Fertilizer, resin and grain plants fill woven sacks around the clock, and people still stack them by hand. They need a high-level bag palletizer: a fixed line that takes filled sacks from the sewing machine, gathers them into whole layers above the pallet, sets each layer down interlocked with the last, and hands on the full pallet.

The buyer is a packing-line supplier that sells thirty such lines a year. Its workshop does general steel fabrication. It has no money for dies or moulds, and no machine that can mill a welded frame.

The hall is dusty, the dust is corrosive, and the line runs two shifts. Fitters must reach the upper level with the line stopped. The site supplies fence and light curtains. A fork-lift brings empty pallets in stacks, and its driver has other work.

| Item | Target or limit |
|---|---|
| Output | 600 bags an hour |
| Bags | 25 to 50 kg; the usual 25 kg sack lies 600 × 400 × 100 mm |
| Pallet (given) | plastic, 1,200 × 1,100 × 150 mm |
| Rated load, pallet included | 2,000 kg |
| Height of bags on the pallet | 1,000 mm |
| Bags arrive (given) | 350 mm above the floor |
| Full pallets leave (given) | on rollers, tops at 790 mm |
| Length × width × height | at most 17.5 × 6.5 × 3.8 m |
| Mass, empty | at most 9,000 kg |
| Supply | 380 V three-phase, 20 kW; air at 6 bar |
| Warning before pallets run out | 10 minutes |
| Walkways and rails | ISO 14122-3 |
| Works cost | 60,000 euros |

The designer's answer:

**What the load asks for**

Five 600 × 400 mm sacks make a layer of 1,200 × 1,000 mm: a row of three turned ones and a row of two. Swapping the rows from layer to layer interlocks the stack. Eight layers are 40 bags. I size the drives for 50 kg bags, so a layer weighs 250 kg.

**Fitting the line into 17.5 m**

The bag line could run end to end with the stacking tower, but its last belt would then have to start beyond the opened layer plates, 2.45 m further out. That makes 18.2 m. I lay it parallel to the pallet line instead, 2,450 mm to one side, and push rows across.

Bags climb 1.95 m on a 20° incline. At 15° it would take 1.9 m more floor, and the line would be 17.7 m long. As built it is 15.75 m.

Along the deck come a flattener, a turning belt and a patterning belt, with their tops at 2,298 mm. Below run the magazine, pallet chains, lift and discharge.

**Turning and gathering soft sacks**

The flattener is a wedge between two belts, 204 mm at the mouth and 90 mm at the exit. The upper belt hangs on two screws and can float up 50 mm over a thick bag.

The turner grips a sack between flaps that close to 376 mm. Twisting a 50 kg sack on its belt takes about 0.6 × 490 N × 0.19 m = 56 Nm; the gearmotor gives 140 Nm.

A wide belt's 40 Nm on a 61.5 mm radius pulls 650 N. Three 50 kg bags on the steel bed need 0.35 × 1,470 = 515 N. If two wait at the end stop while the belt slips under them, that adds about 590 N, which takes the drive into its 80 Nm peak for some seconds. With 25 kg bags it stays within its rating.

Two 50 kg bags on the incline need 981 × (0.34 + 0.33) × 0.0615 = 40 Nm. That leaves the small gearmotor no reserve, so the incline gets the pusher's 80 Nm brake motor.

**Pushing a row 2.5 m**

An air cylinder of that stroke would lie behind the blade's home position and make the line over 7 m wide. Two chain loops inside a bridge pull a wheeled carriage instead. A whole layer of 50 kg bags drags with 0.4 × 2,450 = 0.98 kN. The gearmotor's 80 Nm on a 60.9 mm sprocket radius gives 1.3 kN, which I rate at 1.1 kN after losses. The blade swings up, so the carriage can return over the next row. The carriage also brings the top press over the layer.

**Dropping the layer**

One sliding plate would need 1.4 m of travel and 2.3 s. Two plates, tied to opposite strands of the same chains, open 700 mm each in 1.2 s. Each is 6 mm sheet with four ribs of 30 mm tube. Under 125 kg on its middle metre the sheet alone would sag about 60 mm over its 1,890 mm span; with the ribs it sags under 2 mm. Opening them takes about 1 kN, and the drive is rated at 1.99 kN. The plates and the transfer table's sheet are stainless 304, since sacks would scrape paint off and fertilizer would attack the steel.

**Lifting two tonnes level**

A carriage cantilevered from a mast would put 20 kN × 0.6 m = 12 kNm on its guide rollers. I hang it by its four corners on 20B chains, so the rollers only steady it. With 500 kg allowed for the carriage, the pull is 24.5 kN. On an 81.4 mm sprocket radius that is 2.0 kNm, against 2.3 kNm from a 7.5 kW brake gearmotor. At 0.25 m/s it takes 6.1 kW.

The 60 mm drive shaft carries all of it. Counting only the 53 mm core under the keyway, the shear stress is 68 MPa. Bending by the timing chain and the gearmotor, both outside the last bearing, comes on top; fatigue at the keyways has to be worked out before release. A fifth chain times the two sides. If two chains carried everything, each would see 12 kN; the chain breaks at about 95 kN.

The lift travels from 128 mm below the pallet line to 1,302 mm above it, where an empty pallet's top stops 2 mm under the plates' ribs. Over the exit the lintel steps up to 2,110 mm.

**Frames that nobody can mill**

At thirty a year no die pays. Frames are stock tube and cold-formed channel in S235, sawn, drilled and welded. Plates are laser cut, and covers, walls and the wide belts' rails are folded.

As welded frames stay unmachined, accuracy comes from adjustment: track rollers on eccentric studs, slots in the layer plates, jack screws at idle shafts, and nuts on the studs that anchor the lift chains.

Shafts whose wheels are only keyed on are C45 bar. Shafts that get welded are S355. The belt drums' discs are welded to a 50 mm bar whose journals are turned down to 30 mm; at the welds the bending stress is 4.6 times lower than on a 30 mm bar.

The deck floor is 4 mm sheet; 6 mm would add 380 kg, over a third of the reserve under the mass limit. Its sag between joists 685 mm apart, under the 1.5 kN of ISO 14122-2, is still to be calculated; too much would call for more joists.

The guardrail stands 1,100 mm high, as ISO 14122-3 asks; at 765 mm it would be 335 mm short. A load of 300 N per metre puts 288 N on a post of the widest bay, 960 mm. The post's 30 mm tube then sees about 130 MPa and bends 16 mm, where 30 mm is allowed. How its foot holds on the deck's rim under that load is to be tested.

**Bought parts and cost**

Gearmotors, bearings, rollers, chains, cylinders and cabinets are bought. To hold the works cost, eleven of the twelve gearmotors share one flange and bolt pattern, and several share a type. One leg serves both pallet conveyors.

**Pallets on time**

Claws hold the stack while a 100 mm cylinder lowers one pallet to the chains. A photocell calls for more when three are left. The side bars lie low enough for forks to set a new stack on those three.

**Cables and hoses**

Most leads from the upper level run under the deck, down the centre column and along the floor to the cabinets. A drag chain feeds the pusher carriage. The turner's 8 mm hose and 5 mm lead pass through its spindle's 16 mm bore; a stop keeps them from winding up.

**Assembly and service**

1. Anchor the tower, fit the lower shafts, lower the carriage in, then fit the top shafts, chains and drive.
2. Align the magazine and pallet conveyors to the lift, then erect columns, deck, ladder and rails.
3. Set the belts on the deck, then turner, flattener and incline.
4. Fit the head frame with its plates, squarers and transfer table, then the bridge.
5. Place the cabinets, wire, and test every stop.

For work below, four pins slide under the raised, empty carriage, each with a switch that bars the drive. To let the pusher carriage out, its blade and top press come off first, then the bridge's back plate, drive shaft and rear buffers.

**Check against the brief**

- Output: to be tested. Two pushes of 8 s, 4 s for pressing and opening, and a share of the pallet change make about 22 s a layer, or 800 bags an hour.
- Bags: the 25 kg sack fits. The 50 kg sack is to be tested; the drives suffice, but its size decides the pattern, and with the pallet only seven layers stay under 2,000 kg.
- Pallet: handled, but the layer is 1,200 mm long on the pallet's 1,100 mm side and overhangs 50 mm at each end. The squarers can close to 1,050 mm; whether a full sack follows is to be tested. If not, the pallet must run turned a quarter, which takes the layer without overhang but needs the magazine, pallet chains and side guides changed to suit.
- Load: 2,000 kg takes 2.0 of the gearmotor's 2.3 kNm, but the drive shaft's strength isn't shown yet.
- Height of bags: met, 1,000 mm passes the exit's 1,170 mm; eight layers of the usual sack stand 800 mm high.
- Infeed and discharge heights: met, 349 mm with a new belt and 790 mm; as the belt stretches, its take-up lowers the infeed by up to 31 mm.
- Size: met, 15.75 × 5.84 × 3.43 m, with the flattener's screws at their highest.
- Mass: about 8,000 kg by estimate; to be weighed.
- Supply: not shown. Installed are 19.65 kW of motors and up to 0.24 kW of controls, but the motors' losses come on top and take the sum past 20 kW; the highest draw in running is to be calculated, then measured. Cylinders are rated at 6 bar.
- Pallet warning: missed. Three pallets and the waiting one last 16 minutes at 40 bags each, or 14 at 35, but the line has no lamp or horn to tell the driver. Before release the magazine must get a beacon with a horn; its place and its lead have to be worked out.
- ISO 14122-3: missed. The toe plates are 100 mm high and the handrail 1,100 mm, with no gap over 480 mm above or below the knee rail, but part of the tail edge on the near side has no rail. The near rail also stops for 2,230 mm at the tower; any gap that the stays and transfer table leave there must be found and closed. The far walkway also narrows to 350 mm behind the bridge's posts, and the pusher's gearmotor leaves only about 210 mm to the handrail. Before release the guardrail must close the tail edge and still let the flattener down onto the deck and its gearmotor off the shaft, and the deck's far edge must move out by 560 mm, which leaves 650 mm from the toe plate to the gearmotor, 50 mm of it for the encoder, makes the line 6.40 m wide and adds about 230 kg. Until that is changed, the site must give fall protection before anyone works up there.
- Access: only with fall protection until the rails are changed. The ladder gate's two switches are meant to stop the line, which is to be tested, and the main switch can be locked.
- Dust and two shifts: not shown. Bearings are sealed, but most chains, bright shafts and guide rods lie open; their life and protection must be settled first.
- Cost: not costed; parts and hours must be priced against 60,000 euros. Stock sections, shared gearmotors and the absence of tooling serve it.

The discharge has no fixed end stop; a photocell and a brake motor halt the stack. If dust blinds the photocell, two tonnes roll off the end. Before release the end must get a stop that holds 2,000 kg at 0.5 m/s and still lets the pallet be handed on. The model has none of these changes yet: it still lacks the end stop and the magazine's beacon and horn, and still has the open tail edge, the unchecked gap in the near rail and the narrow far walkway.

design.py (build123d, millimetres) builds the pieces and their assembly, and ends with product, the parts list, where each made piece names the folder of its shop programs. Part 1 of 8:

FILE: design.py
"""High-level bag palletizer. x runs along the pallet line toward the magazine, y across it toward the deck; the origin is on the floor under the lift."""

import math
from collections import defaultdict, namedtuple
from contextlib import contextmanager
from functools import cache

from build123d import *


X, Y, Z = Vector(1, 0, 0), Vector(0, 1, 0), Vector(0, 0, 1)
SIDES = (-1, 1)
CORNERS = [(i, j) for i in SIDES for j in SIDES]

STACK_KG = 2000  # rated load of the lift

# Materials and finishes
STEEL, STRONG_STEEL, SHAFT_STEEL, STAINLESS = "mild steel S235", "structural steel S355", "steel C45", "stainless steel 304"
BRONZE, POLYETHYLENE = "phosphor bronze", "HDPE"
GREY, ORANGE, BLUE, CABINET_GREY = "#c6ccbe paint", "#f0621e paint", "#343c8c paint", "#a9afa3 paint"
BRIGHT, BRUSHED, ZINC, WHITE, YELLOW_METAL = "bright steel", "stainless steel", "zinc steel", "white plastic", "bronze"

# Stock sections; a channel's back lies on its axis and its flanges point to +y
TUBE_120 = {"type": "box", "w": 120, "h": 120, "wall": 5, "r": 10}
TUBE_100 = {"type": "box", "w": 100, "h": 100, "wall": 4, "r": 8}
TUBE_80 = {"type": "box", "w": 80, "h": 80, "wall": 5, "r": 10}
TUBE_60 = {"type": "box", "w": 60, "h": 60, "wall": 4, "r": 8}
TUBE_40 = {"type": "box", "w": 40, "h": 40, "wall": 3, "r": 6}
TUBE_30 = {"type": "box", "w": 30, "h": 30, "wall": 3, "r": 6}
CHANNEL_180 = {"type": "channel", "w": 180, "h": 70, "wall": 8}  # the channels are cold formed; their corners are drawn sharp
CHANNEL_160 = {"type": "channel", "w": 160, "h": 65, "wall": 8}
CHANNEL_120 = {"type": "channel", "w": 120, "h": 55, "wall": 6}
CHANNEL_100 = {"type": "channel", "w": 100, "h": 50, "wall": 6}
TRACK = {"type": "channel", "w": 65, "h": 30, "wall": 6}  # roller track for 52 mm rollers
SHAFT_D, LIFT_SHAFT_D, STUB_D = 30, 60, 20

# Folded sheet: the middle line of its section, and its thickness
Fold = namedtuple("Fold", "line t")
BEND_RADIUS = 1.25  # inside, in thicknesses


def folded_channel(w, h, t):
    return Fold([((w - t) / 2, h), ((w - t) / 2, t / 2), ((t - w) / 2, t / 2), ((t - w) / 2, h)], t)


RAIL_H, RAIL_W, RAIL_T = 120, 60, 4  # side rail of the conveyors
RAIL = {"type": "channel", "w": RAIL_H, "h": RAIL_W, "wall": RAIL_T}
RAIL_GAUGE = 35  # bolt line in its flanges, from the web

# Standard parts; screws, set screws and plain nuts go in with medium thread-locker
Thread = namedtuple("Thread", "pitch flats head nut clear")  # ISO 4017, ISO 4032, ISO 273
THREADS = {5: Thread(0.8, 8, 3.5, 4.7, 5.5), 6: Thread(1, 10, 4, 5.2, 6.6), 8: Thread(1.25, 13, 5.3, 6.8, 9), 10: Thread(1.5, 16, 6.4, 8.4, 11),
           12: Thread(1.75, 18, 7.5, 10.8, 13.5), 16: Thread(2, 24, 10, 14.8, 17.5), 20: Thread(2.5, 30, 12.5, 18, 22)}
CLEAR = {d: thread.clear for d, thread in THREADS.items()}
WELD_NUTS = {10: (26.5, 13, 3), 12: (30.5, 14.8, 3)}  # DIN 977: flange, height, and the flange's thickness; behind walls too thin to tap
FLANGE_BOLT = (16, 11.5, 26.6, 2.5)  # DIN 6921 M12: flats, head, and the flange's diameter and thickness
FINE_PITCH = 1.5
BOLT_LENGTHS = {"Bolt": {5: [10], 6: [20, 30], 8: [16, 20, 70, 120], 10: [16, 25, 40], 12: [25], 20: [55, 80]}, "Flange bolt": {12: [40]}}  # the lengths that are stocked
Shoulder = namedtuple("Shoulder", "head high thread threaded")  # ISO 7379, by the shoulder's diameter
SHOULDERS = {12: Shoulder(18, 9, 10, 16), 16: Shoulder(24, 11, 12, 18), 20: Shoulder(30, 14, 16, 22)}
Key = namedtuple("Key", "w h depth")  # DIN 6885, by shaft diameter
KEYS = {20: Key(6, 6, 3.5), 30: Key(8, 7, 4), 60: Key(18, 11, 7)}
Bearing = namedtuple("Bearing", "name long wide bolts bolt hole flange hub high rim ring grub")  # UCFL206 and UCFL212, by shaft diameter
BEARINGS = {30: Bearing("Flange bearing", 148, 80, 117, 12, 16, 14, 31, 40.2, 40, 38.1, (6, 5)), 60: Bearing("Lift bearing", 250, 140, 202, 20, 23, 18, 48, 68.7, 76, 65.1, (10, 10))}
SHAFT_PASS = 15  # a shaft's hole in a wall is this much wider
NUT_PLATE, JACK_LUG, JACK_AT, JACK_HEIGHT = (156, 66, 12), (40, 26, 10), 92, 11  # take-up of an idle shaft
TakeUp = namedtuple("TakeUp", "travel back high t")  # outward from where the shaft is drawn; the slotted plate's length behind the shaft, its height and thickness
CHAIN_TAKE_UP, BELT_TAKE_UP, INCLINE_TAKE_UP = TakeUp(20, 110, 64, 6), TakeUp(38, 175, 100, 8), TakeUp(90, 175, 100, 8)  # 1.5 % of a belt's centres; two links of a chain
Chain = namedtuple("Chain", "pitch roller inner wide high")  # ISO 606; wide is over the pins
CHAIN_08B, CHAIN_10B = Chain(12.7, 8.51, 7.75, 17, 11.8), Chain(15.875, 10.16, 9.65, 19.6, 14.7)
CHAIN_12B, CHAIN_20B = Chain(19.05, 12.07, 11.68, 22.7, 16.1), Chain(31.75, 19.05, 19.56, 41.3, 26.4)
Sprocket = namedtuple("Sprocket", "chain teeth bore hub long key screw")  # key and set screw as (length), (thread, length)
Clamp = namedtuple("Clamp", "chain size comb bolts")  # ties a slide to a chain: its plate, the thickness of its comb, and its bolts
COMB_PLAY, COMB_REACH = 0.5, 0.65  # between the rollers; share of the chain's height
TRACK_ROLLER_D, TRACK_ROLLER_W, TRACK_ROLLER_COLLAR, TRACK_STUD_D, TRACK_STUD_L, TRACK_THREAD_L = 52, 24, 1.5, 20, 40.5, 21  # KRE52
ECCENTRIC_D, ECCENTRIC_L, FOLLOWER_BOSS_D, FOLLOWER_BOSS_T = 24, 18, 50, 12  # turning the stud sets the roller's play
BUFFER_D, BUFFER_H, BUFFER_STUD = 40, 30, 8
SENSOR_D, SENSOR_L, SENSOR_NOSE, SENSOR_NUT = 18, 60, 20, (24, 4)  # M18 x 1 barrel, how far it stands out of its lug, and its lock nut
TAPPED_PAD, PAD_SCREWS = (120, 40, 10), [(48 * s, 0) for s in SIDES]  # welded on to carry a stop station or a chain shoe
STOP_STATION, STATION_EAR = (70, 70, 55), 11  # emergency stop in its own box


def pitch_radius(sprocket):
    return sprocket.chain.pitch / 2 / math.sin(math.pi / sprocket.teeth)


# Right-angle gearmotor: flange on z = 0, output along z, motor toward +x
MOTOR_FLANGE, MOTOR_FLANGE_T, MOTOR_BOLT = (170, 76), 14, 8
MOTOR_BOLTS = [(70 * i, 28 * j) for i, j in CORNERS]
MOTOR_NECK_D, MOTOR_NECK, GEARBOX, MOTOR_AXIS = 74, 66, (180, 160, 130), 140
MOTOR_D, MOTOR_FINS, MOTOR_COWL, MOTOR_BRAKE = 148, (125, 290), 80, 50
MOTOR_SLEEVE_D, MOTOR_SLEEVE_L, MOTOR_KEY, MOTOR_KEY_AT, MOTOR_SHAFT_IN = 45, 204, 63, 120, 190
TERMINAL_BOX, TERMINAL_AT, TERMINAL_GLAND = (100, 100, 60), (230, 0, 230), 20

# ISO 15552 air cylinders: rear face on z = 0, rod toward +z, ports toward +y
Fork = namedtuple("Fork", "pin gap wide reach throat")  # rear clevis ISO 15552 MP2 and rod clevis ISO 8140
AirCylinder = namedtuple("AirCylinder", "bore stroke side body cap screws screw collar rod neck thread threaded rear front")
CYLINDER_50 = AirCylinder(50, 125, 65, 231, 33, 46.5, 8, 40, 20, 37, 16, 32, Fork(12, 32, 60, 27, 16), Fork(16, 16, 32, 64, 32))
RAM_CYLINDER = CYLINDER_50._replace(stroke=160, body=266)
CYLINDER_80 = AirCylinder(80, 50, 95, 178, 42, 72, 10, 45, 25, 46, 20, 40, Fork(16, 50, 90, 36, 22), Fork(20, 20, 40, 80, 40))
CYLINDER_100 = AirCylinder(100, 200, 112, 338, 48, 89, 10, 55, 25, 51, 20, 40, None, None)
CYLINDER_SCREW_DEPTH, FITTING_H, REED_SWITCH, FORK_PLAY = 16, 16, (12, 8, 30), 0.4
ARM_T, LEVER_T = 12, {50: 15, 80: 18}  # a lever's thickness by its cylinder's bore
YOKE_T = 20
Guide = namedtuple("Guide", "bush rod stud threaded d long flange grip screw screws")  # a rod and its flanged ball bush
GUIDE_25 = Guide("Guide bush", 25, 12, YOKE_T, 40, 112, (50, 50, 8), 2.6, (5, 10), 36)  # LMK25L
GUIDE_40 = Guide("Press bush", 40, 20, 42, 60, 80, (75, 75, 13), 4.4, (8, 12), 55)  # LMK40

# Plates that are used all over the line
POST_FOOT, POST_FOOT_BOLTS = (200, 100, 10), [(-75, 0), (75, 0)]
LEG_PLATE, LEG_PLATE_BOLTS = (180, 70, 10), [(-68, 0), (68, 0)]
FLOOR_PAD = (50, 50, 10)  # tapped M10
LUG, LUG_HOLE = (50, 65, 10), 42  # carries a buffer or a switch; the hole's height above the welded edge
ANCHOR_HOLE = 17.5  # for M16 floor anchors

# Pallets and the height at which they travel
PALLET_X, PALLET_Y, PALLET_H, PALLET_BASE, PALLET_DECK = 1100, 1200, 150, 25, 35
PALLET_BLOCK, PALLET_MID_BLOCK, PALLET_GRID = 190, 280, (10, 16)
LINE_Z = 790
PALLET_GUIDE_Y = PALLET_Y / 2 + 10  # faces of the side guides

# Tower, over its posts
TOWER_X, TOWER_Y, TOWER_H = 970, 1500, 2110
TOWER_POST_X, TOWER_POST_Y = TOWER_X - TUBE_120["w"] / 2, TOWER_Y - TUBE_120["w"] / 2
TIE_X, TIE_Y = TOWER_X - CHANNEL_160["h"], TOWER_Y - CHANNEL_160["h"]  # backs of the ties
LOW_TIE_Z, MID_TIE_Z, TOP_TIE_Z = 284, 1170, TOWER_H - CHANNEL_160["w"] / 2
BASE_PLATE, BASE_ANCHORS = (280, 280, 12), [(110 * i, 110 * j) for i, j in CORNERS]
PEDESTAL_H, PEDESTAL_CAP, PEDESTAL_RIB = 116, (160, 160, 12), (75, 8)
TOWER_POST_Z = BASE_PLATE[2] + PEDESTAL_H + PEDESTAL_CAP[2]
LIFT_GUIDE = {"type": "rect", "w": 40, "h": 40}
TIE_GAUGE, HEAD_BOLT_Y = 35, 1095
BEARING_PACKER = (240, 110, 8)  # lifts a bearing clear of the channel's inside corners
EXIT_HALF, EXIT_HEADER_L = 660, 1760  # the lintel steps up over the outgoing stack

# Lift: four chain loops on four shafts, and a fifth that times the two sides
LIFT_POSE, LIFT_RANGE = 56, (-184, 1246)  # as drawn above the line; travel from there
LIFT_SPROCKET = Sprocket(CHAIN_20B, 16, LIFT_SHAFT_D, 100, 63, 70, (10, 10))
TIMING_SPROCKET = LIFT_SPROCKET._replace(long=93, key=100)  # its key carries half of the drive's torque
LIFT_PITCHES, TIMING_PITCHES = 55, 79
LIFT_SHAFT_Y, LIFT_TOP_Z = TIMING_PITCHES * CHAIN_20B.pitch / 2, LOW_TIE_Z + LIFT_PITCHES * CHAIN_20B.pitch
LIFT_CHAIN_X, TIMING_CHAIN_X, LIFT_SHAFT_END, TIMING_SHAFT_END = 852, 1018, 993, 1115
LIFT_SEATS, TIMING_SEAT = [(s * LIFT_CHAIN_X, -s) for s in SIDES], [(TIMING_CHAIN_X, 1)]
HOIST_X, HOIST_BOX, HOIST_FOOT, HOIST_FOOT_T, HOIST_KEY = 1300, (400, 380, 240), 202, 30, 100  # the lift's gearmotor
HOIST_KEYS = [(HOIST_X + s * (HOIST_KEY / 2 + 8), HOIST_KEY) for s in SIDES]
HOIST_BOLTS, HOIST_SLEEVE_D, HOIST_GLAND = [(95 * i, 240 * j) for i, j in CORNERS], 85, (520, 165, 0)
HOIST_MOTOR_D, HOIST_FINS, HOIST_COWL = 270, (225, 560), 220
TORQUE_ARM_L, TORQUE_ARM_T, TORQUE_MOUNT, TORQUE_STUD = 830, 20, (75, 50), (12, 37)  # the gearmotor rides on its shaft and leans on rubber
HOIST_COLLAR = Sprocket(None, 0, LIFT_SHAFT_D, 90, 20, 0, (10, 10))  # DIN 705 A 60
HOIST_COLLAR_SEATS = [(HOIST_X + s * HOIST_BOX[2] / 2, s) for s in SIDES]
TURNBUCKLE_PINS, TURNBUCKLE_D, TURNBUCKLE_NUT = (52, 61), 20, (30, 130)  # between these pins of the cross chain's upper run it never reaches a sprocket
CHAIN_GUARD_X, CHAIN_GUARD_L, CHAIN_GUARD = 1126, 2740, Fold([(-150, 400), (-1.5, 400), (-1.5, 1.5), (-55, 1.5)], 3)
LIFT_BUFFER_D, LIFT_BUFFER_H, LIFT_BUFFER_STUD, LIFT_BUFFER_X, LIFT_BUFFER_Y = 75, 50, 12, 780, 950
BUFFER_PAD, SHELF_HALF, SHELF_BACK, SHELF_RIB, SHELF_BOLTS = (100, 400, 12), 45, (130, 100, 12), (90, 80, 10), [(40 * s, -22) for s in SIDES]
SHELF_REACH = TIE_X - LIFT_BUFFER_X - SHELF_BACK[2]
SAFETY_PIN_D, SAFETY_PIN_L, SAFETY_PIN_X, SAFETY_PIN_Z, SAFETY_PIN_PUSH = 40, 195, 620, 1135, 75  # one under each corner of the carriage
SAFETY_SOCKET, SOCKET_L, SOCKET_SWITCH_AT = {"type": "tube", "d": 60, "wall": 10}, 200, 25
KNOB_AT, KNOB_STUD, KNOB_D, KNOB_H = 70, (10, 30), 50, 32  # DIN 6336 star knob; it clamps the pin at either end of the socket's slot
SOCKET_SLOT = (KNOB_STUD[0] + 1, SAFETY_PIN_PUSH + KNOB_STUD[0], KNOB_AT + SAFETY_PIN_PUSH / 2)  # width, length, middle
SWITCH_GAP, LIFT_SWITCH_Z = 4, (350, 1870)  # the far guide roller plate passes the switches before the carriage meets its buffers
FLOOR_T, DECK_SEAT_X, DECK_SEAT_Y = 4, TOWER_X + TUBE_100["w"] / 2, 1482  # the deck rests on two short posts that are welded to the tower
DECK_UNDER = TOWER_H - FLOOR_T - CHANNEL_100["w"]

# Lift carriage, as drawn
CARRIAGE_X, CARRIAGE_SIDE_X, CARRIAGE_Y, CARRIAGE_TOP, CARRIAGE_BOTTOM = 810, 785, 1155, 570 + LIFT_POSE, 190 + LIFT_POSE
BEARER_X, BEARER_Z = CARRIAGE_X - TUBE_80["w"] / 2, CARRIAGE_TOP + TUBE_80["h"] / 2
HANGER_T, HANGER_W, HANGER_BLOCK, HANGER_REACH = 20, 94, (24, 36, 20), 20  # a block on each side of the chain holds a stud this far from the hanger
ANCHOR_PINS, ANCHOR_PIN_D, ANCHOR_TONGUE = (8, 13), 10.2, 28.5  # a lift chain ends at these pins above its lower shaft, in ISO 606 20B connecting links
ANCHOR_T, ANCHOR_NOSE, ANCHOR_NECK, ANCHOR_HEAD = 25, 13, 15, 20
ANCHOR_STUD_L, ANCHOR_STUD_TOP, ANCHOR_STUDS = 200, CARRIAGE_TOP + 94, [(35 * s, 0) for s in SIDES]
SHELF_Z = CARRIAGE_TOP + TUBE_80["h"] + LIFT_RANGE[1] + LIFT_BUFFER_H
STRAND_Y = {s: s * LIFT_SHAFT_Y + pitch_radius(LIFT_SPROCKET) for s in SIDES}  # the strands that rise together
HANGER_Y = {s: STRAND_Y[s] - s * (HANGER_REACH + HANGER_T) for s in SIDES}
OUTRIGGER_W, OUTRIGGER_T, OUTRIGGER_Y, GUIDE_ROLLER_DROP, FACE_ROLLER_RISE = 160, 12, TIE_Y - LIFT_GUIDE["h"] - 5, 70, 35
ROLLER_PLAY = 0.1  # as set by the eccentrics

# Roller conveyors; chain loops link roller to roller
Rollers = namedtuple("Rollers", "d count pitches sprocket axle screw driven drop rail_drop length")
LIFT_ROLLERS = Rollers(110, 10, 11, Sprocket(CHAIN_10B, 16, STUB_D, 44, 43, 45, (6, 5)), 20, 12, 4, 14, 25, 1660)
ROLLER_WEB_Y, ROLLER_TUBE, ROLLER_ROWS = 715, (-705, 632), (650, 675, 700)
ROLLER_MOTOR_Y, ROLLER_MOTOR_PLATE, STUB_L = 731, (200, 6), 76
ROLLER_COVER, ROLLER_COVER_GAUGE = Fold([(-80, 21), (1, 21), (1, 1), (31, 1)], 2), 19  # over the chains, on the far rail
STUB_SEAT = [(ROLLER_ROWS[2] - ROLLER_MOTOR_Y, -1)]
LIFT_ROLLER_Z = LINE_Z + LIFT_POSE - LIFT_ROLLERS.d / 2
SIDE_GUIDE_X, SIDE_GUIDE_T, SIDE_GUIDE_LEAD, SIDE_GUIDE_BOLTS = (-480, 830), 8, (180, 50), [(x, 764) for x in (-400, 400, 785)]  # its lead-in takes a pallet that is 60 aside
TAB = (48, 70, 10)  # bolting tab; its hole lies 45 from the welded edge
TAB_HOLE = 45

# The load: five bags to a layer of 1200 x 1000, a row of three turned ones and a row of two
STACK_X, LIFT_PALLET_X, WAITING_PALLET_X, LAYERS, BAG_H = -2570, 230, 2400, 8, 96
BAG_L, BAG_W = 600, 400  # a soft sack, drawn stiff
BAG_SWELL = ((0, 1), (0.4, 12), (0.78, 36), (1, 76))  # share of the half thickness, and how far the cloth lies inside the seam

# Pallet magazine, about its own middle
MAGAZINE_X, MAG_HALF_X, MAG_HALF_Y, MAG_H, MAG_LOW_Z = 3510, 560, 905, 1230, 350  # post centres and backs of the rails
MAG_RAIL_Z, MAG_POST_H = MAG_H - CHANNEL_100["w"] / 2, MAG_H - CHANNEL_100["w"] - POST_FOOT[2]
UPRIGHT = {"type": "box", "w": 50, "h": 150, "wall": 3, "r": 6}
CROSSBAR = {"type": "box", "w": 50, "h": 100, "wall": 3, "r": 6}
UPRIGHT_X, UPRIGHT_Y, FLARE_H, FLARES, UPRIGHT_TOP, CROSSBAR_MID_Z, SIDE_BAR_Z = MAG_HALF_X + UPRIGHT["w"] / 2, 665, 530, {-1: 220, 1: 70}, 2440, 1860, 1345
SIDE_BAR = (-650, 620)
MAG_PALLETS, MAG_STACK_Z = 4, 960
HOLDER_Y, HOLDER_SWING, HOLDER_LEVER_X, CLAW_X, CLAW_REACH, HOLDER_SHAFT_END = 740, 25, -410, 250, 25, 610
HOLDER_HUB = Sprocket(None, 0, SHAFT_D, 55, 66, 63, (8, 12))
HOLDER_SEATS = [(HOLDER_LEVER_X - LEVER_T[CYLINDER_80.bore] / 2, 1), *((s * CLAW_X - ARM_T / 2, 1) for s in SIDES)]
HOLDER_LUG, HOLDER_LUG_H, HOLDER_SHELF = {"type": "rect", "w": 40, "h": CYLINDER_80.rear.gap}, 45, (140, 130, 16)
STACK_GUIDE_W, STACK_GUIDE_Y, STACK_GUIDE = 100, PALLET_GUIDE_Y - 3, Fold([(4, 900), (4, 1200), (129, 1470)], 8)  # funnels the stack in between the claws
STACK_GUIDE_BOLT_Y, STACK_GUIDE_BOLTS = STACK_GUIDE_Y + FLOOR_PAD[0] / 2, [(0, s * FLOOR_PAD[1] / 2) for s in SIDES]
SEPARATOR_SPREAD, SEPARATOR_ROD_L, SEPARATOR_YOKE, SEPARATOR_BAR_X, SEPARATOR_BAR_L = 330, 660, (730, 120), 250, 900
SEPARATOR_TOUCH = 191  # the stroke at which it takes the stack off the claws
REED_STROKES = (0, 50, 200)  # at the middle one it halts while the claws close in the second pallet

# Empty-pallet chain conveyor, about its own middle
PALLET_SPROCKET, PALLET_PITCHES, PALLET_HEAD_X = Sprocket(CHAIN_10B, 24, SHAFT_D, 70, 30, 28, (8, 12)), 203, 1010
PALLET_HALF = PALLET_PITCHES * CHAIN_10B.pitch / 2
PALLET_WEB_Y, PALLET_CHAIN_Y, PALLET_GAUGE, PALLET_LEGS, RAIL_END = 605, 550, 30, (-920, 470, 1330), 95
PALLET_AXIS_Z = LINE_Z - CHAIN_10B.high / 2 - pitch_radius(PALLET_SPROCKET)
PALLET_SEATS = [(s * PALLET_CHAIN_Y, -s) for s in SIDES]
WEAR_ANGLE, WEAR_STRIP = {"type": "angle", "w": 56, "h": 90, "wall": 6}, {"type": "rect", "w": 10, "h": 50}
WEAR_L, WEAR_GAUGE, WEAR_STRIP_Y, WEAR_SCREWS = 3040, 78, 540, (-1400, -470, 470, 1400)
WEAR_FIXED, WEAR_SLIDING = WEAR_SCREWS[2:]  # a strip is clamped by its inner bolt, and grows with the heat in a slot under the outer one, which is locked with play
WEAR_GAP, WEAR_SLOT, WEAR_PLAY, WEAR_STRIP_GAUGE = 6, (8, 10), 0.4, WEAR_GAUGE - PALLET_WEB_Y + WEAR_STRIP_Y
LARGE_WASHER, PALLET_EYE_X, STACK_EYE_X, END_EYE_X = (18, 6.4, 1.6), -700, -100, -1050
LINE_GUIDE = {"type": "angle", "w": 60, "h": 30, "wall": 5}
SHAFT_TAIL = 42  # a shaft ends this far beyond its bearing's seat

# Discharge conveyor, on the same legs
DISCHARGE_ROLLER_D, STAND_H = 60, PALLET_AXIS_Z - CHANNEL_100["w"] / 2
DISCHARGE_Z = LINE_Z - DISCHARGE_ROLLER_D / 2
DISCHARGE_ROLLERS = Rollers(DISCHARGE_ROLLER_D, 28, 7, Sprocket(CHAIN_08B, 12, STUB_D, 36, 43, 45, (6, 5)), 15, 8, 18, 16, DISCHARGE_Z - STAND_H - RAIL_H / 2, 2480)
DISCHARGE_X, DISCHARGE_LEGS, STAND_TIE_Z = -2090, (-1000, 0, 1000), 480
DISCHARGE_LEG_Y = ROLLER_WEB_Y + RAIL_GAUGE

# Deck: a frame of channel that opens inward, notched round the tower
DECK_X, DECK_Y, DECK_Z = (-1865, 6485), (1240, 4180), TOWER_H
DECK_BEAM_Z, DECK_BEAM_W = DECK_UNDER + CHANNEL_100["w"] / 2, CHANNEL_100["h"]
NOTCH_X, NOTCH_Y, DECK_SPLICE_X = 1000, 1505, 2300
JOIST_X, SHORT_JOIST_X = (-1440, *range(1685, 5200, 685), 5760), (-350, 350)  # the short ones lie under the bridge's posts
FLOOR_SEAMS = (DECK_X[0], -NOTCH_X, SHORT_JOIST_X[0], NOTCH_X, 2370, 3740, 5110, DECK_X[1])
CENTRE_COLUMN, COLUMN_CAP_T = (720, 2400), 10
SIDE_COLUMN_X = {-1: (2850, 4950), 1: (1900, 4300)}  # along the near and the far edge
GUSSET_W, GUSSET_H, GUSSET_T, GUSSET_BOLTS = 300, 270, 6, (90, 240)
LADDER_Y, LADDER_W, LADDER_RUNGS = 3560, 560, 7
LANDING_H, LANDING_BAY, LANDING_RAIL_Z, TOE_BOARD = 1100, 320, (595, 1085), (100, 4)  # ISO 14122: handholds, side bays and a self-closing gate
RUNG_L, GATE_SWING, GATE_HINGE_Z = LADDER_W - TUBE_40["w"], 90, (680, 1000)  # the gate is a frame of four rungs that shuts against the stiles
HINGE_D, HINGE_PIN, HINGE_LEAF = 20, 10, (35, 5, 50)
CABLE_PASS_D = 70
FLOOR_BOLTS, WEB_BOLTS, CABLE_PASSES = [], [], []  # holes in the deck, entered as each thing is fitted to it

# Guardrail; the fence and light curtains round the line come with the site. Each run as (first post, last post, bays)
GUARD_H, GUARD_MID, GUARD_INSET, GUARD_FOOT, GUARD_BOLT, GUARD_CORNER_BOLT = 1100, 595, 30, (120, 56, 12), 42, 62
GUARD_X, GUARD_Y = (DECK_X[0] + GUARD_INSET, DECK_X[1] - GUARD_INSET), (DECK_Y[0] + GUARD_INSET, DECK_Y[1] - GUARD_INSET)
GUARD_GAP_X, GUARD_NEAR_JOINT, GUARD_FAR_JOINT = (-1115, 1115), 3275, 2480
GUARD_RUNS = {"End": ((GUARD_X[0], GUARD_Y[0]), (GUARD_X[0], GUARD_Y[1]), 3),
              "Corner": ((GUARD_X[0], GUARD_Y[0]), (GUARD_GAP_X[0], GUARD_Y[0]), 1),
              "Far head": ((GUARD_X[0], GUARD_Y[1]), (GUARD_FAR_JOINT, GUARD_Y[1]), 5),
              "Far tail": ((GUARD_FAR_JOINT, GUARD_Y[1]), (GUARD_X[1], GUARD_Y[1]), 5),
              "Near head": ((GUARD_GAP_X[1], GUARD_Y[0]), (GUARD_NEAR_JOINT, GUARD_Y[0]), 3),
              "Near tail": ((GUARD_NEAR_JOINT, GUARD_Y[0]), (GUARD_X[1], GUARD_Y[0]), 4)}
GUARD_STARTS = ("End", "Near head")  # the others begin at the first or last post of a run before
LIKE_BAYS = {"Corner": "Near head", "Near tail": "Far tail"}

# Kerbs: the toe plate round the deck, as high as ISO 14122-3 asks, inside the feet of the guard posts
KERB, KERB_INSET = {"type": "channel", "w": TOE_BOARD[0], "h": 40, "wall": 4}, 160
KERB_X, KERB_Y = (-1730, -705), (1610, DECK_Y[1] - KERB_INSET)
KERB_L = {"End": KERB_Y[1] - KERB_Y[0], "Side": KERB_X[1] - KERB_X[0]}
KERB_RUNS = {-1: ("End", "Side", "Side", "Side"), 1: ("End", "End", "End", "Side")}  # the same two lengths, butted from the tail along the near and the far edge

# Bag line: five belts over slider beds; each is laid out from its driven drum along +x
BAG_LINE_Y, DRUM_D, BELT_T = 2450, 120, 3
BELT_FOOT, BELT_FOOT_GAUGE = {"type": "channel", "w": 65, "h": 42, "wall": 6}, 25
DRUM_Z = DECK_Z + BELT_FOOT["w"] + RAIL_H / 2
BELT_TOP = DRUM_Z + DRUM_D / 2 + BELT_T
Belt = namedtuple("Belt", "width span side feet bays sheets take_up")  # side: where the motor sits; bays: between the bed's ribs
WIDE_BELT = Belt(1150, 2525, 1, (190, 1260, 2335), 4, 1, BELT_TAKE_UP)
FLATTENER_BELT = Belt(650, 2175, 1, (260, 825, 1905), 3, 1, BELT_TAKE_UP)
UPPER_BELT = FLATTENER_BELT._replace(side=-1)
INCLINE_BELT = Belt(650, 5700, -1, (350, 2350, 5400), 8, 2, INCLINE_TAKE_UP)
PATTERNING_X, TURNING_X, FLATTENER_X, INCLINE_X, INCLINE_SLOPE = -1050, 1700, 6650, 6880, 20
BELT_MARGIN, DRUM_MARGIN, DRUM_DISC_T, DRUM_DISC_IN, BED_END, BED_BOLT_END, BELT_FOOT_L = 35, 10, 10, 8, 85, 200, 80
DRUM_SHAFT_D, DRUM_SHAFT_OUT, DRUM_SHAFT_FILLET = 50, 10, 3  # the discs are welded on both faces to the full bar, which stands this far out of the drum; only the journals are turned down
DRUM_TUBE, DRUM_CROWN = {"type": "tube", "d": 100, "wall": 4}, 1  # lagged with rubber; the narrow drums fall this much toward their ends
V_GUIDE, V_GUIDE_PLAY, BED_RUNNER = (13, 8), 1, {"type": "rect", "w": 30, "h": 8}  # a K13 strip under the wide belts holds them against the pusher and the turner
ROW_EYE_X = (-560, 720)  # the first bag is at the end stop; the last one is clear of the cheek
BED_T, BED_LUG = 3, (50, 75, 10)
INCLINE_GUIDE, INCLINE_TIE_Z = {"type": "angle", "w": 50, "h": 32, "wall": 3}, (900, 700, 200)

# Flattener portal, about its own middle; the upper belt slopes down to the exit, and floats in a frame that hangs on two screws
PORTAL_X, PORTAL_POST, PORTAL_TOP, PORTAL_BEAM_Z = 5295, (675, 470), 3165, 2995
FLATTENER_GAP, FLATTENER_WEDGE, FLATTENER_FLOAT, FLATTENER_DOWN, UPPER_X = 90, 3, 50, 70, 4140  # the gap is 90 at the exit and 204 at the mouth
UPPER_DRUM_Z = BELT_TOP + FLATTENER_GAP + BELT_T + DRUM_D / 2
FLOAT_Y = UPPER_BELT.width / 2 + BELT_MARGIN + RAIL_W
FLOAT_Z = UPPER_DRUM_Z + (PORTAL_X - UPPER_X) * math.tan(math.radians(FLATTENER_WEDGE))
FLOAT_LUG, FLOAT_PIN, FLOAT_EAR_W, FRAME_TOP, FRAME_BAR_Y = (60, RAIL_H - 2 * RAIL_T, 16), (16, 32), 50, 2705, 300
HEIGHT_NUT, HANDWHEEL_D, HANDWHEEL_HUB, HANDWHEEL_H = (40, 30, 70), 200, 64, 26  # the nut's head diameter, head length and whole length
SCREW_X = 450
SHOE_T, SHOE_PLAY, SHOE_BOLTS, HEIGHT_SCREW_D, HEIGHT_SCREW_L, HEIGHT_SCREW_LEAD = 10, 1, [(SCREW_X + 25 * s, 392) for s in SIDES], 20, 520, 4

# Turner portal, standing on the turning belt's rails
TURNER_POST_X, TURNER_X, TURNER_TOP, TURNER_BEARER_X, TURNER_PLATE = (2680, 3600), 3350, 3145, 120, (320, 220, 12)
TURNER_POST_Y = WIDE_BELT.width / 2 + BELT_MARGIN + RAIL_GAUGE
TURNER_BEAM_INSET = CHANNEL_100["h"] - TUBE_80["w"] / 2  # back of the top beams inside the posts' centres
SPINDLE_WALL, INDEX_DISC, SPINDLE_COLLAR, SPINDLE_CAP = 7, (200, 40, 10), (45, 16), (34, 10, 4)
SPINDLE_BODY_D, SPINDLE_FILLET = 44, 3  # the head and the index cross are welded to the full tube, below the journal
SPINDLE_TUBE = {"type": "tube", "d": SPINDLE_BODY_D, "wall": SPINDLE_WALL + (SPINDLE_BODY_D - SHAFT_D) / 2}
SPINDLE_SHOULDER = -TURNER_PLATE[2] - BEARINGS[SHAFT_D].high - 2 * SPINDLE_FILLET
COLLAR_SCREW = (8, 12)  # two of them reach through the collar into cross holes in the spindle
HOME_ARM_L, HOME_ANGLE, HOME_STOP = 180, 225, (-145, -75)  # a long arm marks the turner's zero, and meets a stop before the hose can wind up

# Rockers: the turner's two flaps and the pusher's blade swing up on like parts
ROCKER_Z, ROCKER_SWING, ROCKER_ARM_L = 2585, 80, 260
ROCKER_SHAFT_D = 50  # between the arms, which stand against its shoulders
EYE_LUG, EYE_LUG_H, EYE_OFFSET = {"type": "rect", "w": 50, "h": CYLINDER_50.rear.gap}, 90, 13
BLADE = Fold([(-30, -110), (-30, -275), (5, -275)], 4)
ROCKER_ROOF = ROCKER_Z + CYLINDER_50.stroke / 2 / math.tan(math.radians(ROCKER_SWING / 2)) + EYE_LUG_H  # the face from which the cylinder's lug hangs
FLAP_Y, FLAP_L, FLAP_ARM_X, FLAP_LEVER_X, HEAD_CHEEK_X, CHEEK_T, ROCKER_EAR = 220, 480, 118, 50, 150, 12, (85, 48)  # the flaps close to 376 on a bag 400 wide
ROOF_VALVE_Y, ROOF_SLOT, ROOF_SLOT_X, ROOF_PASS_D, ROOF_PASS_Y = -170, (26, 360), 125, 40, -75  # the flaps' valves, and the ways for their hoses

# Head frame: mitred channel that opens inward, lying on the tower
HEAD_X, HEAD_Y, HEAD_GAUGE = 1840, 1050, 24
HEAD_Z, HEAD_TOP, HEAD_INNER = TOWER_H + CHANNEL_180["w"] / 2, TOWER_H + CHANNEL_180["w"], HEAD_Y - CHANNEL_180["wall"]
HEAD_PORT = (-780, 2225, 80)  # inspection hole in the near beam: x, z, diameter

# Layer plates: tied to opposite strands of two chain loops
LAYER_PLATE, LAYER_TOP, PLATE_STROKE, PLATE_RIB_X, PLATE_RIB_L = (700, 1940, 6), 2280, 700, (-320, -110, 110, 320), 1800
PLATE_GAP = 6  # between the shut plates
PLATE_MIDDLE = (LAYER_PLATE[0] + PLATE_GAP) / 2
PLATE_SCREWS, PLATE_SLOT = [(x, s * 945) for x in (-270, 0, 270) for s in SIDES], 6  # slots set the carriers to the gauge of the tracks
PLATE_SPROCKET, PLATE_PITCHES, PLATE_DRIVE_X, PLATE_SHAFT_Z = Sprocket(CHAIN_12B, 16, SHAFT_D, 62, 30, 28, (8, 12)), 176, -1620, 2180
PLATE_IDLE_X = PLATE_DRIVE_X + PLATE_PITCHES * CHAIN_12B.pitch
CARRIER, CARRIER_L, CARRIER_WHEEL_X, PLATE_TRACK_Z, PLATE_TRACK_L = {"type": "angle", "w": 140, "h": 90, "wall": 8}, 600, 260, 2195, 2760
FOLLOWER_REACH = TRACK["wall"] + 0.8 + TRACK_ROLLER_W + TRACK_ROLLER_COLLAR  # from a track's back to the face that carries the follower
CARRIER_Y, CHAIN_REACH = HEAD_INNER - FOLLOWER_REACH, 62
PLATE_CHAIN_Y = CARRIER_Y - CARRIER["wall"] - CHAIN_REACH
PLATE_SEATS = [(s * PLATE_CHAIN_Y, -s) for s in SIDES]
CHAIN_CLAMP, CHAIN_LUG_T = Clamp(CHAIN_12B, (60, 52, 5), 6, [(0, 16 * s) for s in SIDES]), 10
PLATE_GRIP = {s: round((s * PLATE_MIDDLE - PLATE_DRIVE_X) / CHAIN_12B.pitch) * CHAIN_12B.pitch for s in SIDES}  # from the drive shaft to the roller that each plate holds
PLATE_BUFFER_Z, PLATE_SWITCH_X = 2254, (-75, -1330)
SLOW_SWITCH_X, SLOW_SWITCH_Y = (170, 560), -915  # they look down on the right plate, and slow it about 150 before each end
SWITCH_BRACKET, SWITCH_BRACKET_BOLTS = (56, 160, 8), [(15 * s, HEAD_GAUGE - HEAD_Y - SLOW_SWITCH_Y) for s in SIDES]
JUNCTION_BOX, JUNCTION_AT = (80, 70, 50), (950, 2216)  # on the near beam

# Squarers, as laid out for the left one; the right one is turned half round
SQUARER_ROOT_X, SQUARER_BEAM_X, SQUARER_BEARER_X, SQUARER_Y, SQUARER_Z, SQUARER_OUT, SQUARER_SPREAD = -1560, -1070, -850, 552, 2385, 85, 330
SHAFT_COVER, COVER_BOLT = Fold([(-105, 3), (-3, 3), (-3, 80)], 6), -60
SQUARER_CHEEK, SQUARER_TIES, SQUARER_TIE = (760, 160, 8), ((80, 120), (725, 128)), {"type": "tube", "d": 34, "wall": 3}
SQUARER_WALL_H, SQUARER_WALL_D, SQUARER_WALL_L, SQUARER_YOKE_W, RAM_ROD_L = 170, 50, 940, 60, 480
SQUARER_WALL = folded_channel(SQUARER_WALL_H, SQUARER_WALL_D, 4)
SQUARER_TIE_END = SQUARER_Y + SQUARER_CHEEK[2] + 8
SQUARER_TAB_X = SQUARER_BEARER_X - TUBE_40["w"] / 2 - TAB_HOLE

# Transfer table, from the patterning belt to the layer plates
TRANSFER_X, TRANSFER_Y, TRANSFER_T, TRANSFER_RIB_Y = 660, (610, 1615), 4, (1100, 1330, 1560)  # 120 wider than a row
TRANSFER_FLARE, TRANSFER_FLARE_Z = Fold([(3, 0), (3, 40), (63, 145)], 6), (2305, 2400)  # leads the row's free end in
TRANSFER_CHEEK_Y, TRANSFER_LEG_Y, TRANSFER_CHEEK_TOP, TRANSFER_CHEEK_T, TRANSFER_TAB_Y = (620, 1775), 1620, 2420, 6, 1700
TRANSFER_ROLLER_D, TRANSFER_AXLE_D, TRANSFER_ROLLER_Y, TRANSFER_ROLLER_Z = 50, 12, (1645, 1700, 1755), BELT_TOP - 28
END_STOP_H, END_STOP_D, END_STOP_Y, END_STOP_UNDER = 105, 50, (1400, 3250), BELT_TOP + 12  # its face stands before the left cheek
END_STOP = folded_channel(END_STOP_H, END_STOP_D, 4)

# Pusher bridge
BRIDGE_X, BRIDGE_Y, BRIDGE_TOP, BRIDGE_END_T, BRIDGE_POST_Y = 400, (-1044, 3714), 2870, 6, (-1000, 3620)
BRIDGE_WEB_X, BRIDGE_POST_X = BRIDGE_X - CHANNEL_180["h"], BRIDGE_X - TUBE_100["w"] / 2
BRIDGE_Z, BRIDGE_UNDER = BRIDGE_TOP - CHANNEL_180["w"] / 2, BRIDGE_TOP - CHANNEL_180["w"]
SHORT_POST_H = BRIDGE_UNDER - COLUMN_CAP_T - HEAD_TOP - POST_FOOT[2]
BRIDGE_RIB_Y, BRIDGE_RIB = (-985, 100, 370, 2235, 2970), (CHANNEL_180["h"] - CHANNEL_180["wall"], CHANNEL_180["w"] - 2 * CHANNEL_180["wall"], 10)
BRIDGE_END_BOLTS, BRIDGE_FOOT_BOLTS = [(0, 45 * s) for s in SIDES], [(u, HEAD_GAUGE - HEAD_Y - BRIDGE_POST_Y[0]) for u, v in POST_FOOT_BOLTS]
PROP_X, PROP_ARM_Z = TIE_X + TIE_GAUGE, 2810
SWITCH_RAIL, SWITCH_RAIL_Y, SWITCH_RAIL_HOLE = (440, 75, 6), (-540, 840, 1920), (35, 45)
HOSE_BRACKET, HOSE_BRACKET_AT = (160, 390, 6), (230, 2780)
TRAY_W, TRAY_Y = 100, (1330, 3300)
TRAY = folded_channel(TRAY_W, 35, 3)
DRAG_ARM, DRAG_D, DRAG_Z = (100, 30, 6), 30, 2905
STOP_WALL_Y, STOP_WALL_H, STOP_WALL_L, STOP_WALL_UNDER, STOP_BRACKET_T = -PALLET_Y / 2, 195, 1400, 2295, 8
STOP_WALL = folded_channel(STOP_WALL_H, 50, 4)
STOP_RIB_T = 6

# Pusher carriage, drawn at the end of its stroke; it carries the blade behind and the top press in front
PUSH_STROKE, BLADE_Y, BLADE_L, BLADE_ARM_X = 2500, 532, 1180, 240
PUSHER_SPROCKET, PUSHER_PITCHES, PUSHER_IDLE_Y = Sprocket(CHAIN_12B, 20, SHAFT_D, 70, 30, 28, (8, 12)), 230, -880
PUSHER_DRIVE_Y = PUSHER_IDLE_Y + PUSHER_PITCHES * CHAIN_12B.pitch
PUSHER_GRIP = round(PUSHER_DRIVE_Y / CHAIN_12B.pitch) * CHAIN_12B.pitch
PUSHER_X, PUSHER_WHEEL_Y, PUSHER_TRACK_Y, PUSHER_BAND = BRIDGE_WEB_X - FOLLOWER_REACH - 4.5, (-400, 450), (-480, 3050), (2705, 2866)
PUSHER_CHAIN_X = PUSHER_X - CHEEK_T - CHAIN_REACH
PUSHER_SEATS = [(s * PUSHER_CHAIN_X, -s) for s in SIDES]
PUSHER_BACK_TIE_Y, PUSHER_TIE_Z = BLADE_Y + 50, ROCKER_ROOF + TUBE_60["h"] / 2
CHAIN_SHOE, CHAIN_SHOE_L = {"type": "rect", "w": TAPPED_PAD[0], "h": 10}, 70  # the sagging upper strands slide on these
SIDE_ROLLER_Y, SIDE_ROLLER_PLAY, SIDE_ROLLER_LUG, SIDE_ROLLER_NOTCH = (-230, 350), 1, (FOLLOWER_BOSS_D, 110, 12), (60, 72)  # they steer the carriage between the beams' webs
SIDE_ROLLER_X = BRIDGE_WEB_X - TRACK_ROLLER_D / 2 - SIDE_ROLLER_PLAY
GANTRY_X, GANTRY_Y, GANTRY_Z, GANTRY_CHEEK = 372, -560, 2950, (CHANNEL_160["w"], 130, 8)
PUSHER_BUFFER_X, PRESS_SPREAD, PRESS_YOKE, PRESS_RIB_X, PRESS_RIB_T = 365, 150, (380, 50), 110, 12
PUSHER_BUFFER_Y = {end: GANTRY_Y + PUSH_STROKE * (end > 0) + end * (GANTRY_CHEEK[0] / 2 + BUFFER_H) for end in SIDES}
BUFFER_FOOT, BUFFER_FOOT_BOLTS = (50, 110, 12), [(0, 30), (0, 88)]
STEADY_Z, STEADY_W, STEADY_T, STEADY_NOTCH = 2735, 140, 10, 80  # carries the press's lower guide bushes
PRESS_X, PRESS_Y, PRESS_UNDER, PRESS_PAN_T, PRESS_OUT, PRESS_ROD_L = 420, (-495, 240), 2478, 3, 40, 480  # drawn 40 out; raised, the pan is 220 above the belt
VALVE_BLOCK, VALVE_BLOCK_X, VALVE_BLOCK_SCREWS = (90, 100, 50), 255, [(0, 40 * s) for s in SIDES]

# Cabinets under the deck, each about the middle of its front, door toward -y
Cabinet = namedtuple("Cabinet", "w d h")
DRIVE_CABINET, CONTROL_CABINET, AIR_CABINET = Cabinet(780, 210, 1120), Cabinet(720, 280, 1130), Cabinet(400, 180, 1130)
DRIVE_CABINET_AT, CONTROL_CABINET_AT, AIR_CABINET_AT = (-1480, 3460), (-1430, 2690), (-100, 3550)
CABINET_LEG, CABINET_WALL, DOOR_D, PANEL_STUD, PANEL_T, PANEL_MARGIN = 150, 1.5, 20, 16, 5, 45
WIRING_PLANE, CROSSING_PLANE = 40, 20  # the wires lie this far before the mounting plate; those that cross them, this far
BUS_PLANE = 100
DIN_RAIL_L, DIN_RAIL_SCREWS = 560, [(s * 270, 0) for s in SIDES]  # EN 60715 TH35 x 7.5
POWER_RAIL_Z, PLC_RAIL_Z, TERMINAL_RAIL_Z = 990, 720, 400
BRANCH_X = {"lower row": -230, "upper row": -160, "lift": -90}  # a breaker for each row of inverters, and one for the lift's
BREAKER, CONTACTOR, POWER_SUPPLY = (54, 86, 70), (55, 86, 95), (60, 125, 115)
PLC, IO_MODULE, SAFETY_RELAY, TERMINALS = (130, 100, 75), (70, 100, 75), (22.5, 100, 115), (440, 60, 50)
LAST_MODULE_X = 157  # between the PLC and the safety relay
INVERTER, LIFT_INVERTER, RESISTOR = (72, 142, 143), (130, 250, 154), (100, 480, 60)
INVERTER_SPOTS = [(-290 + 48 * k, 790 - 230 * (k % 2)) for k in range(11)]
LIFT_INVERTER_AT, RESISTOR_AT, LIFT_FEED_X, MAINS_X = (270, 500), (200, 720), 243, 325  # the resistor hangs outside, on the back
EARTH_BAR, EARTH_BAR_AT, EARTH_STUD_L, DOOR_STUD_IN = (80, 20, 30), (230, 260), 18, 70
AIR_UNIT, AIR_UNIT_AT, VALVE_TERMINAL, VALVE_TERMINAL_AT = (210, 70, 80), (0, 880), (260, 110, 70), (0, 480)
SCREEN, SCREEN_AT, BUTTON_D = (240, 180), (40, 990), 22
SCREEN_RIM, SCREEN_T, SCREEN_SCREWS = 16, 10, [(113 * i, 83 * j) for i, j in CORNERS]
FAN, FAN_OPENING, FAN_AT, FAN_SCREWS = (255, 255, 100), 220, (-150, 345), [(119 * i, 119 * j) for i, j in CORNERS]  # blows in through the back and a window in the mounting plate
LOUVRE, LOUVRE_PITCH, OUTLET_W, OUTLET_Z = 10, 14, 150, (720, 1060)  # the filtered outlet, in the side toward the column
STOP_BUTTON_AT, BUTTONS_AT, ISOLATOR_AT = (220, 800), [(-20, 800), (40, 800), (100, 800)], (270, 660)

# Cables and hoses: tied under the deck, down the centre column and along the floor to the cabinets
Lead = namedtuple("Lead", "d finish")  # ties and single cores aren't drawn
MAINS_LEAD, LIFT_LEAD, MOTOR_LEAD, CONTROL_LEAD, SENSOR_LEAD = (Lead(d, "#9a9e9b plastic") for d in (18, 14, 10, 8, 5))
MAIN_HOSE, HOSE, THIN_HOSE = (Lead(d, "#d5d8d4 plastic") for d in (10, 8, 6))
FEED_LEAD = Lead(15, "black plastic")  # three 10 mm2 cores in a bundle
EARTH_LEAD, DRAG_CHAIN = Lead(6, "green plastic"), Lead(DRAG_D, "black plastic")
BEND_DIAMETERS, SHORT_RUN, LANE_PITCH, TRUNK_LANES = 3.5, 130, 11, 8
TRUNK_Z, TRUNK_Y, TRUNK_FLOOR_Z, TRUNK_BACK_X = DECK_UNDER - 62, CENTRE_COLUMN[1] + 103, 52, -1050
GROMMET_WALL = 3
CLIP, CLIP_X, CLIP_Z = (30, 14, 12), 930, range(410, 1900, 293)  # hold a lead down the tower's near post

# ---------------------------------------------------------------- Features; each works on the piece that is being built


def profile(section):
    w, h, wall = section.get("w"), section.get("h"), section.get("wall")
    with BuildSketch() as sketch:
        if section["type"] == "box":
            RectangleRounded(w, h, section["r"])
            RectangleRounded(w - 2 * wall, h - 2 * wall, section["r"] - wall, mode=Mode.SUBTRACT)
        elif section["type"] == "channel":
            Rectangle(w, h, align=(Align.CENTER, Align.MIN))
            with Locations((0, wall)):
                Rectangle(w - 2 * wall, h, align=(Align.CENTER, Align.MIN), mode=Mode.SUBTRACT)
        elif section["type"] == "angle":
            Polygon((0, 0), (w, 0), (w, wall), (wall, wall), (wall, h), (0, h), align=None)
        elif section["type"] == "rect":
            Rectangle(w, h)
        else:
            Circle(section["d"] / 2)
            if wall:
                Circle(section["d"] / 2 - wall, mode=Mode.SUBTRACT)
    return sketch.sketch


def bar(section, start, end=None):
    """A length of stock along z; one size alone is the length, centred on the origin."""
    start, end = (-start / 2, start / 2) if end is None else (start, end)
    extrude(Pos(0, 0, start) * profile(section), end - start, dir=Z)


def mitre(z, outward):
    """A slanted saw cut through the axis at z."""
    split(bisect_by=Plane((0, 0, z), z_dir=outward), keep=Keep.BOTTOM)


def folded(fold, start, end=None):
    """Sheet folded to one section, along z."""
    start, end = (-start / 2, start / 2) if end is None else (start, end)
    points = [Vector(p) for p in fold.line]
    ways = [(b - a).normalized() for a, b in zip(points, points[1:])]
    turns = list(zip([ways[0], *ways], [*ways, ways[-1]]))
    faces = {s: [p + Z.cross(a + b) * (s * fold.t / 2 / (1 + a.dot(b))) for p, (a, b) in zip(points, turns)] for s in SIDES}
    with BuildSketch(Plane.XY.offset(start)) as sketch:
        Polygon(*faces[-1], *faces[1][::-1], align=None)
        for s in SIDES:
            for corner, (a, b) in list(zip(faces[s], turns))[1:-1]:
                fillet(sketch.vertices().sort_by_distance(corner)[0], fold.t * (BEND_RADIUS + (s * a.cross(b).Z < 0)))
    extrude(sketch.sketch, end - start, dir=Z)


def plate(w, h, t, r=0, centre=(0, 0)):
    with BuildSketch() as sketch:
        with Locations(centre):
            RectangleRounded(w, h, r) if r else Rectangle(w, h)
    extrude(sketch.sketch, t)


def shaped_plate(outline, t):
    """A plate through corners (x, y) or (x, y, radius)."""
    with BuildSketch() as sketch:
        Polygon(*[p[:2] for p in outline], align=None)
        for x, y, radius in (p for p in outline if len(p) == 3):
            fillet(sketch.vertices().sort_by_distance((x, y, 0))[0], radius)
    extrude(sketch.sketch, t, dir=Z)


def block(w, h, z0, z1, centre=(0, 0), r=0, mode=Mode.ADD):
    with BuildSketch(Plane.XY.offset(z0)) as sketch:
        with Locations(*(centre if isinstance(centre, list) else [centre])):
            RectangleRounded(w, h, r) if r else Rectangle(w, h)
    extrude(sketch.sketch, z1 - z0, mode=mode)


def rounds(d, start, end, points=((0, 0),), plane=Plane.XY, mode=Mode.ADD):
    with BuildSketch(plane.offset(start)) as sketch:
        with Locations(*points):
            Circle(d / 2)
    extrude(sketch.sketch, end - start, mode=mode)


def holes(d, points=((0, 0),), start=-1000, end=1000):
    """Holes along z at (x, y)."""
    rounds(d, start, end, points, mode=Mode.SUBTRACT)


def web_holes(d, points):
    """Holes through a beam's web at (along, across)."""
    rounds(d, -200, 200, points, Plane.ZX, Mode.SUBTRACT)


def flange_holes(d, gauge, stations, side):
    """Holes through the flange on the +x or -x side, or through both (0), at the gauge from the back."""
    rounds(d, 0 if side > 0 else -1000, 0 if side < 0 else 1000, [(gauge, s) for s in stations], Plane.YZ, Mode.SUBTRACT)


def slots(d, play, points, plane=Plane.XY, angle=0):
    with BuildSketch(plane) as sketch:
        with Locations(*points):
            SlotCenterToCenter(play, d, rotation=angle)
    extrude(sketch.sketch, 200, both=True, mode=Mode.SUBTRACT)


def bearing_seat(points, d=SHAFT_D, cut=web_holes):
    cut(d + SHAFT_PASS, points)
    cut(CLEAR[BEARINGS[d].bolt], [(u + s * BEARINGS[d].bolts / 2, v) for u, v in points for s in SIDES])


def take_up_seat(u, v=0):
    """Room in a web for a shaft and its bearing's bolts to move toward the beam's end."""
    travel = CHAIN_TAKE_UP.travel
    middle = u + math.copysign(travel / 2, u)
    web_holes(SHAFT_D + travel + 5, [(middle, v)])
    web_holes(BEARINGS[SHAFT_D].bolt + travel + 2, [(middle + s * BEARINGS[SHAFT_D].bolts / 2, v) for s in SIDES])


def take_up_plate(take_up):
    b = BEARINGS[SHAFT_D]
    front = b.long / 2 + take_up.travel + (1 if take_up is CHAIN_TAKE_UP else 8)
    plate(take_up.back + front, take_up.high, take_up.t, r=10, centre=((front - take_up.back) / 2, 0))
    slots(SHAFT_D + 8, take_up.travel, [(take_up.travel / 2, 0)])
    slots(CLEAR[b.bolt], take_up.travel, [((take_up.travel + s * b.bolts) / 2, 0) for s in SIDES])


def motor_seat(u, v=0, cut=web_holes):
    cut(SHAFT_D + SHAFT_PASS, [(u, v)])
    cut(CLEAR[MOTOR_BOLT], [(u + a, v + b) for a, b in MOTOR_BOLTS])


def keyways(d, seats):
    """Keyways (middle, length) in the +y side of a shaft."""
    with BuildSketch(Plane.ZX.offset(d / 2 - KEYS[d].depth)) as sketch:
        for middle, length in seats:
            with Locations((middle, 0)):
                SlotOverall(length, KEYS[d].w)
    extrude(sketch.sketch, d / 2, mode=Mode.SUBTRACT)


def keyway_top(d):
    return d / 2 + KEYS[d].h - KEYS[d].depth + 0.3


def keyed_bore(d):
    holes(d)
    block(KEYS[d].w, keyway_top(d), -1000, 1000, (0, keyway_top(d) / 2), mode=Mode.SUBTRACT)


def hexagon(flats, z0, z1, mode=Mode.ADD):
    with BuildSketch(Plane.XY.offset(z0)) as sketch:
        RegularPolygon(flats / 2, 6, major_radius=False)
    extrude(sketch.sketch, z1 - z0, mode=mode)


def hex_bolt(d, length):
    hexagon(THREADS[d].flats, 0, THREADS[d].head)
    rounds(d, -length, 0)


def flange_bolt(d, length):
    flats, head, flange, t = FLANGE_BOLT
    hexagon(flats, 0, head)
    rounds(flange, 0, t)
    rounds(d, -length, 0)


def cap_screw(d, length):
    rounds(1.7 * d, 0, d)
    rounds(d, -length, 0)
    hexagon(0.8 * d, d / 2, d, Mode.SUBTRACT)


def hex_nut(d, height):
    hexagon(THREADS[d].flats, 0, height)
    holes(d)


def lock_nut(d):
    rounds(THREADS[d].flats - 1, 0, THREADS[d].nut + 0.3 * d)
    hex_nut(d, THREADS[d].nut)


def shoulder_screw(d, length):
    s = SHOULDERS[d]
    rounds(s.head, 0, s.high)
    hexagon(d / 2, s.high / 2, s.high, Mode.SUBTRACT)
    rounds(d - 0.04, -length, 0)
    rounds(s.thread, -length - s.threaded, -length)


def weld_nut(d):
    flange, height, t = WELD_NUTS[d]
    rounds(flange, 0, t)
    hex_nut(d, height)


def set_screw(d, length):
    rounds(d, -length, 0)
    hexagon(d / 2, -d / 2, 0, Mode.SUBTRACT)


def parallel_key(d, length):
    with BuildSketch() as sketch:
        SlotOverall(length, KEYS[d].w)
    extrude(sketch.sketch, KEYS[d].h)


def bearing_housing(d):
    b = BEARINGS[d]
    ear = (b.long - b.bolts) / 2
    lean = math.asin((b.wide - 2 * ear) / b.bolts)
    flank = [(b.bolts / 2 + ear * math.sin(lean), ear * math.cos(lean)), (b.wide / 2 * math.sin(lean), b.wide / 2 * math.cos(lean))]
    upper = flank + [(-x, y) for x, y in flank[::-1]]
    ears = [(s * b.bolts / 2, 0) for s in SIDES]
    with BuildSketch() as oval:
        Polygon(*upper, *[(-x, -y) for x, y in upper], align=None)
        Circle(b.wide / 2)
        with Locations(*ears):
            Circle(ear)
    extrude(oval.sketch, b.flange)
    rounds(b.wide - 6, b.flange, b.hub)
    rounds(6, 0, b.wide / 2 + 2, [((b.flange + b.hub) / 2, 0)], Plane.ZX.rotated((0, 0, 45)))  # grease nipple
    holes(b.rim + 16, start=b.hub - 3)  # the seal lies a little deep
    holes(b.rim + 0.2)
    holes(b.hole, ears)


def bearing_ring(d):
    b = BEARINGS[d]
    rounds(b.rim, b.high - b.ring, b.high)
    holes(d)
    rounds(b.grub[0], 0, b.rim, [(0, (b.hub + b.high) / 2)], Plane.YZ, Mode.SUBTRACT)


def teeth(sprocket, z=0):
    """A toothed rim centred on z, with a gap toward +x."""
    chain, radius = sprocket.chain, pitch_radius(sprocket)
    seat, flare = chain.roller / 2 + 0.05, math.radians(30)
    root = (-seat * math.sin(flare), seat * math.cos(flare))
    tip = (chain.pitch / 2, root[1] + (chain.pitch / 2 - root[0]) * math.tan(flare))
    with BuildSketch(Plane.XY.offset(z)) as rim:
        Circle(radius + chain.pitch / 5)
        with PolarLocations(radius, sprocket.teeth):
            Circle(seat, mode=Mode.SUBTRACT)
            Polygon((root[0], -root[1]), (tip[0], -tip[1]), tip, root, align=None, mode=Mode.SUBTRACT)
    extrude(rim.sketch, 0.45 * chain.inner, both=True)


def hub(sprocket):
    rounds(sprocket.hub, 0, sprocket.long)
    keyed_bore(sprocket.bore) if sprocket.key else holes(sprocket.bore)
    rounds(sprocket.screw[0], 0, sprocket.hub, [(0, sprocket.long - sprocket.screw[0])], Plane.YZ, Mode.SUBTRACT)


def hub_sprocket(sprocket):
    teeth(sprocket)
    hub(sprocket)


def chain_loop(sprocket, pitches, clamps=()):
    """A closed chain round two like sprockets, at the origin and that many pitches along x; its link plates are drawn as bands, and away from sprockets and clamps a long run has fewer rollers"""
    chain, radius, half = sprocket.chain, pitch_radius(sprocket), sprocket.teeth // 2
    span = pitches * chain.pitch
    gripped = [0, pitches, *(round(x / chain.pitch) for x in clamps)]
    pins = [(k * chain.pitch, s * radius) for k in range(pitches + 1) if min(abs(k - n) for n in gripped) < 3 or k % (1 + pitches // 50) == 0 for s in SIDES]
    pins += [(x + s * radius * math.sin(k * math.pi / half), radius * math.cos(k * math.pi / half)) for k in range(1, half) for x, s in ((0, -1), (span, 1))]
    with BuildSketch(Plane.XY.offset(-chain.wide / 2), Plane.XY.offset(chain.inner / 2)) as plates:
        with Locations((span / 2, 0)):
            SlotCenterToCenter(span, 2 * radius + chain.high)
            SlotCenterToCenter(span, 2 * radius - chain.high, mode=Mode.SUBTRACT)
    extrude(plates.sketch, (chain.wide - chain.inner) / 2)
    rounds(chain.roller, -chain.inner / 2, chain.inner / 2, pins)
    if chain is CHAIN_20B:
        holes(0.75 * chain.roller, pins)


def comb_tooth(c):
    return c.chain.pitch - c.chain.roller - COMB_PLAY


def clamp_comb(c):
    """Two teeth that straddle a roller; the back is let into the clamp's plate."""
    root, tip = (c.chain.high - c.chain.roller) / 2 - COMB_PLAY, COMB_REACH * c.chain.high
    plate(c.chain.pitch + comb_tooth(c), c.size[2] + root, c.comb, centre=(0, (root - c.size[2]) / 2))
    block(comb_tooth(c), tip, 0, c.comb, [(s * c.chain.pitch / 2, tip / 2) for s in SIDES])


def clamp_plate(c, hole):
    plate(*c.size, r=4)
    block(c.chain.pitch + comb_tooth(c) + 0.3, c.comb + 0.3, 0, c.size[2], mode=Mode.SUBTRACT)
    holes(hole, c.bolts)


def finned_motor(d, start, end, cowl, height):
    """A fan-cooled motor along x: end shield, finned frame and fan cowl."""
    rounds(d - 8, start - 25, start, [(0, height)], Plane.YZ)
    with BuildSketch(Plane.YZ.offset(start)) as frame:
        with Locations((0, height)):
            Circle(d * 0.42)
            with PolarLocations(d * 0.45, 20):
                Rectangle(d * 0.09, 4)
    extrude(frame.sketch, end - start)
    with BuildSketch(Plane.XY.offset(height)) as half:
        Polygon((end, 0), (end + cowl, 0), (end + cowl, d / 2 - 16), (end + cowl - 16, d / 2), (end, d / 2), align=None)
    revolve(half.sketch, Axis((0, 0, height), X))
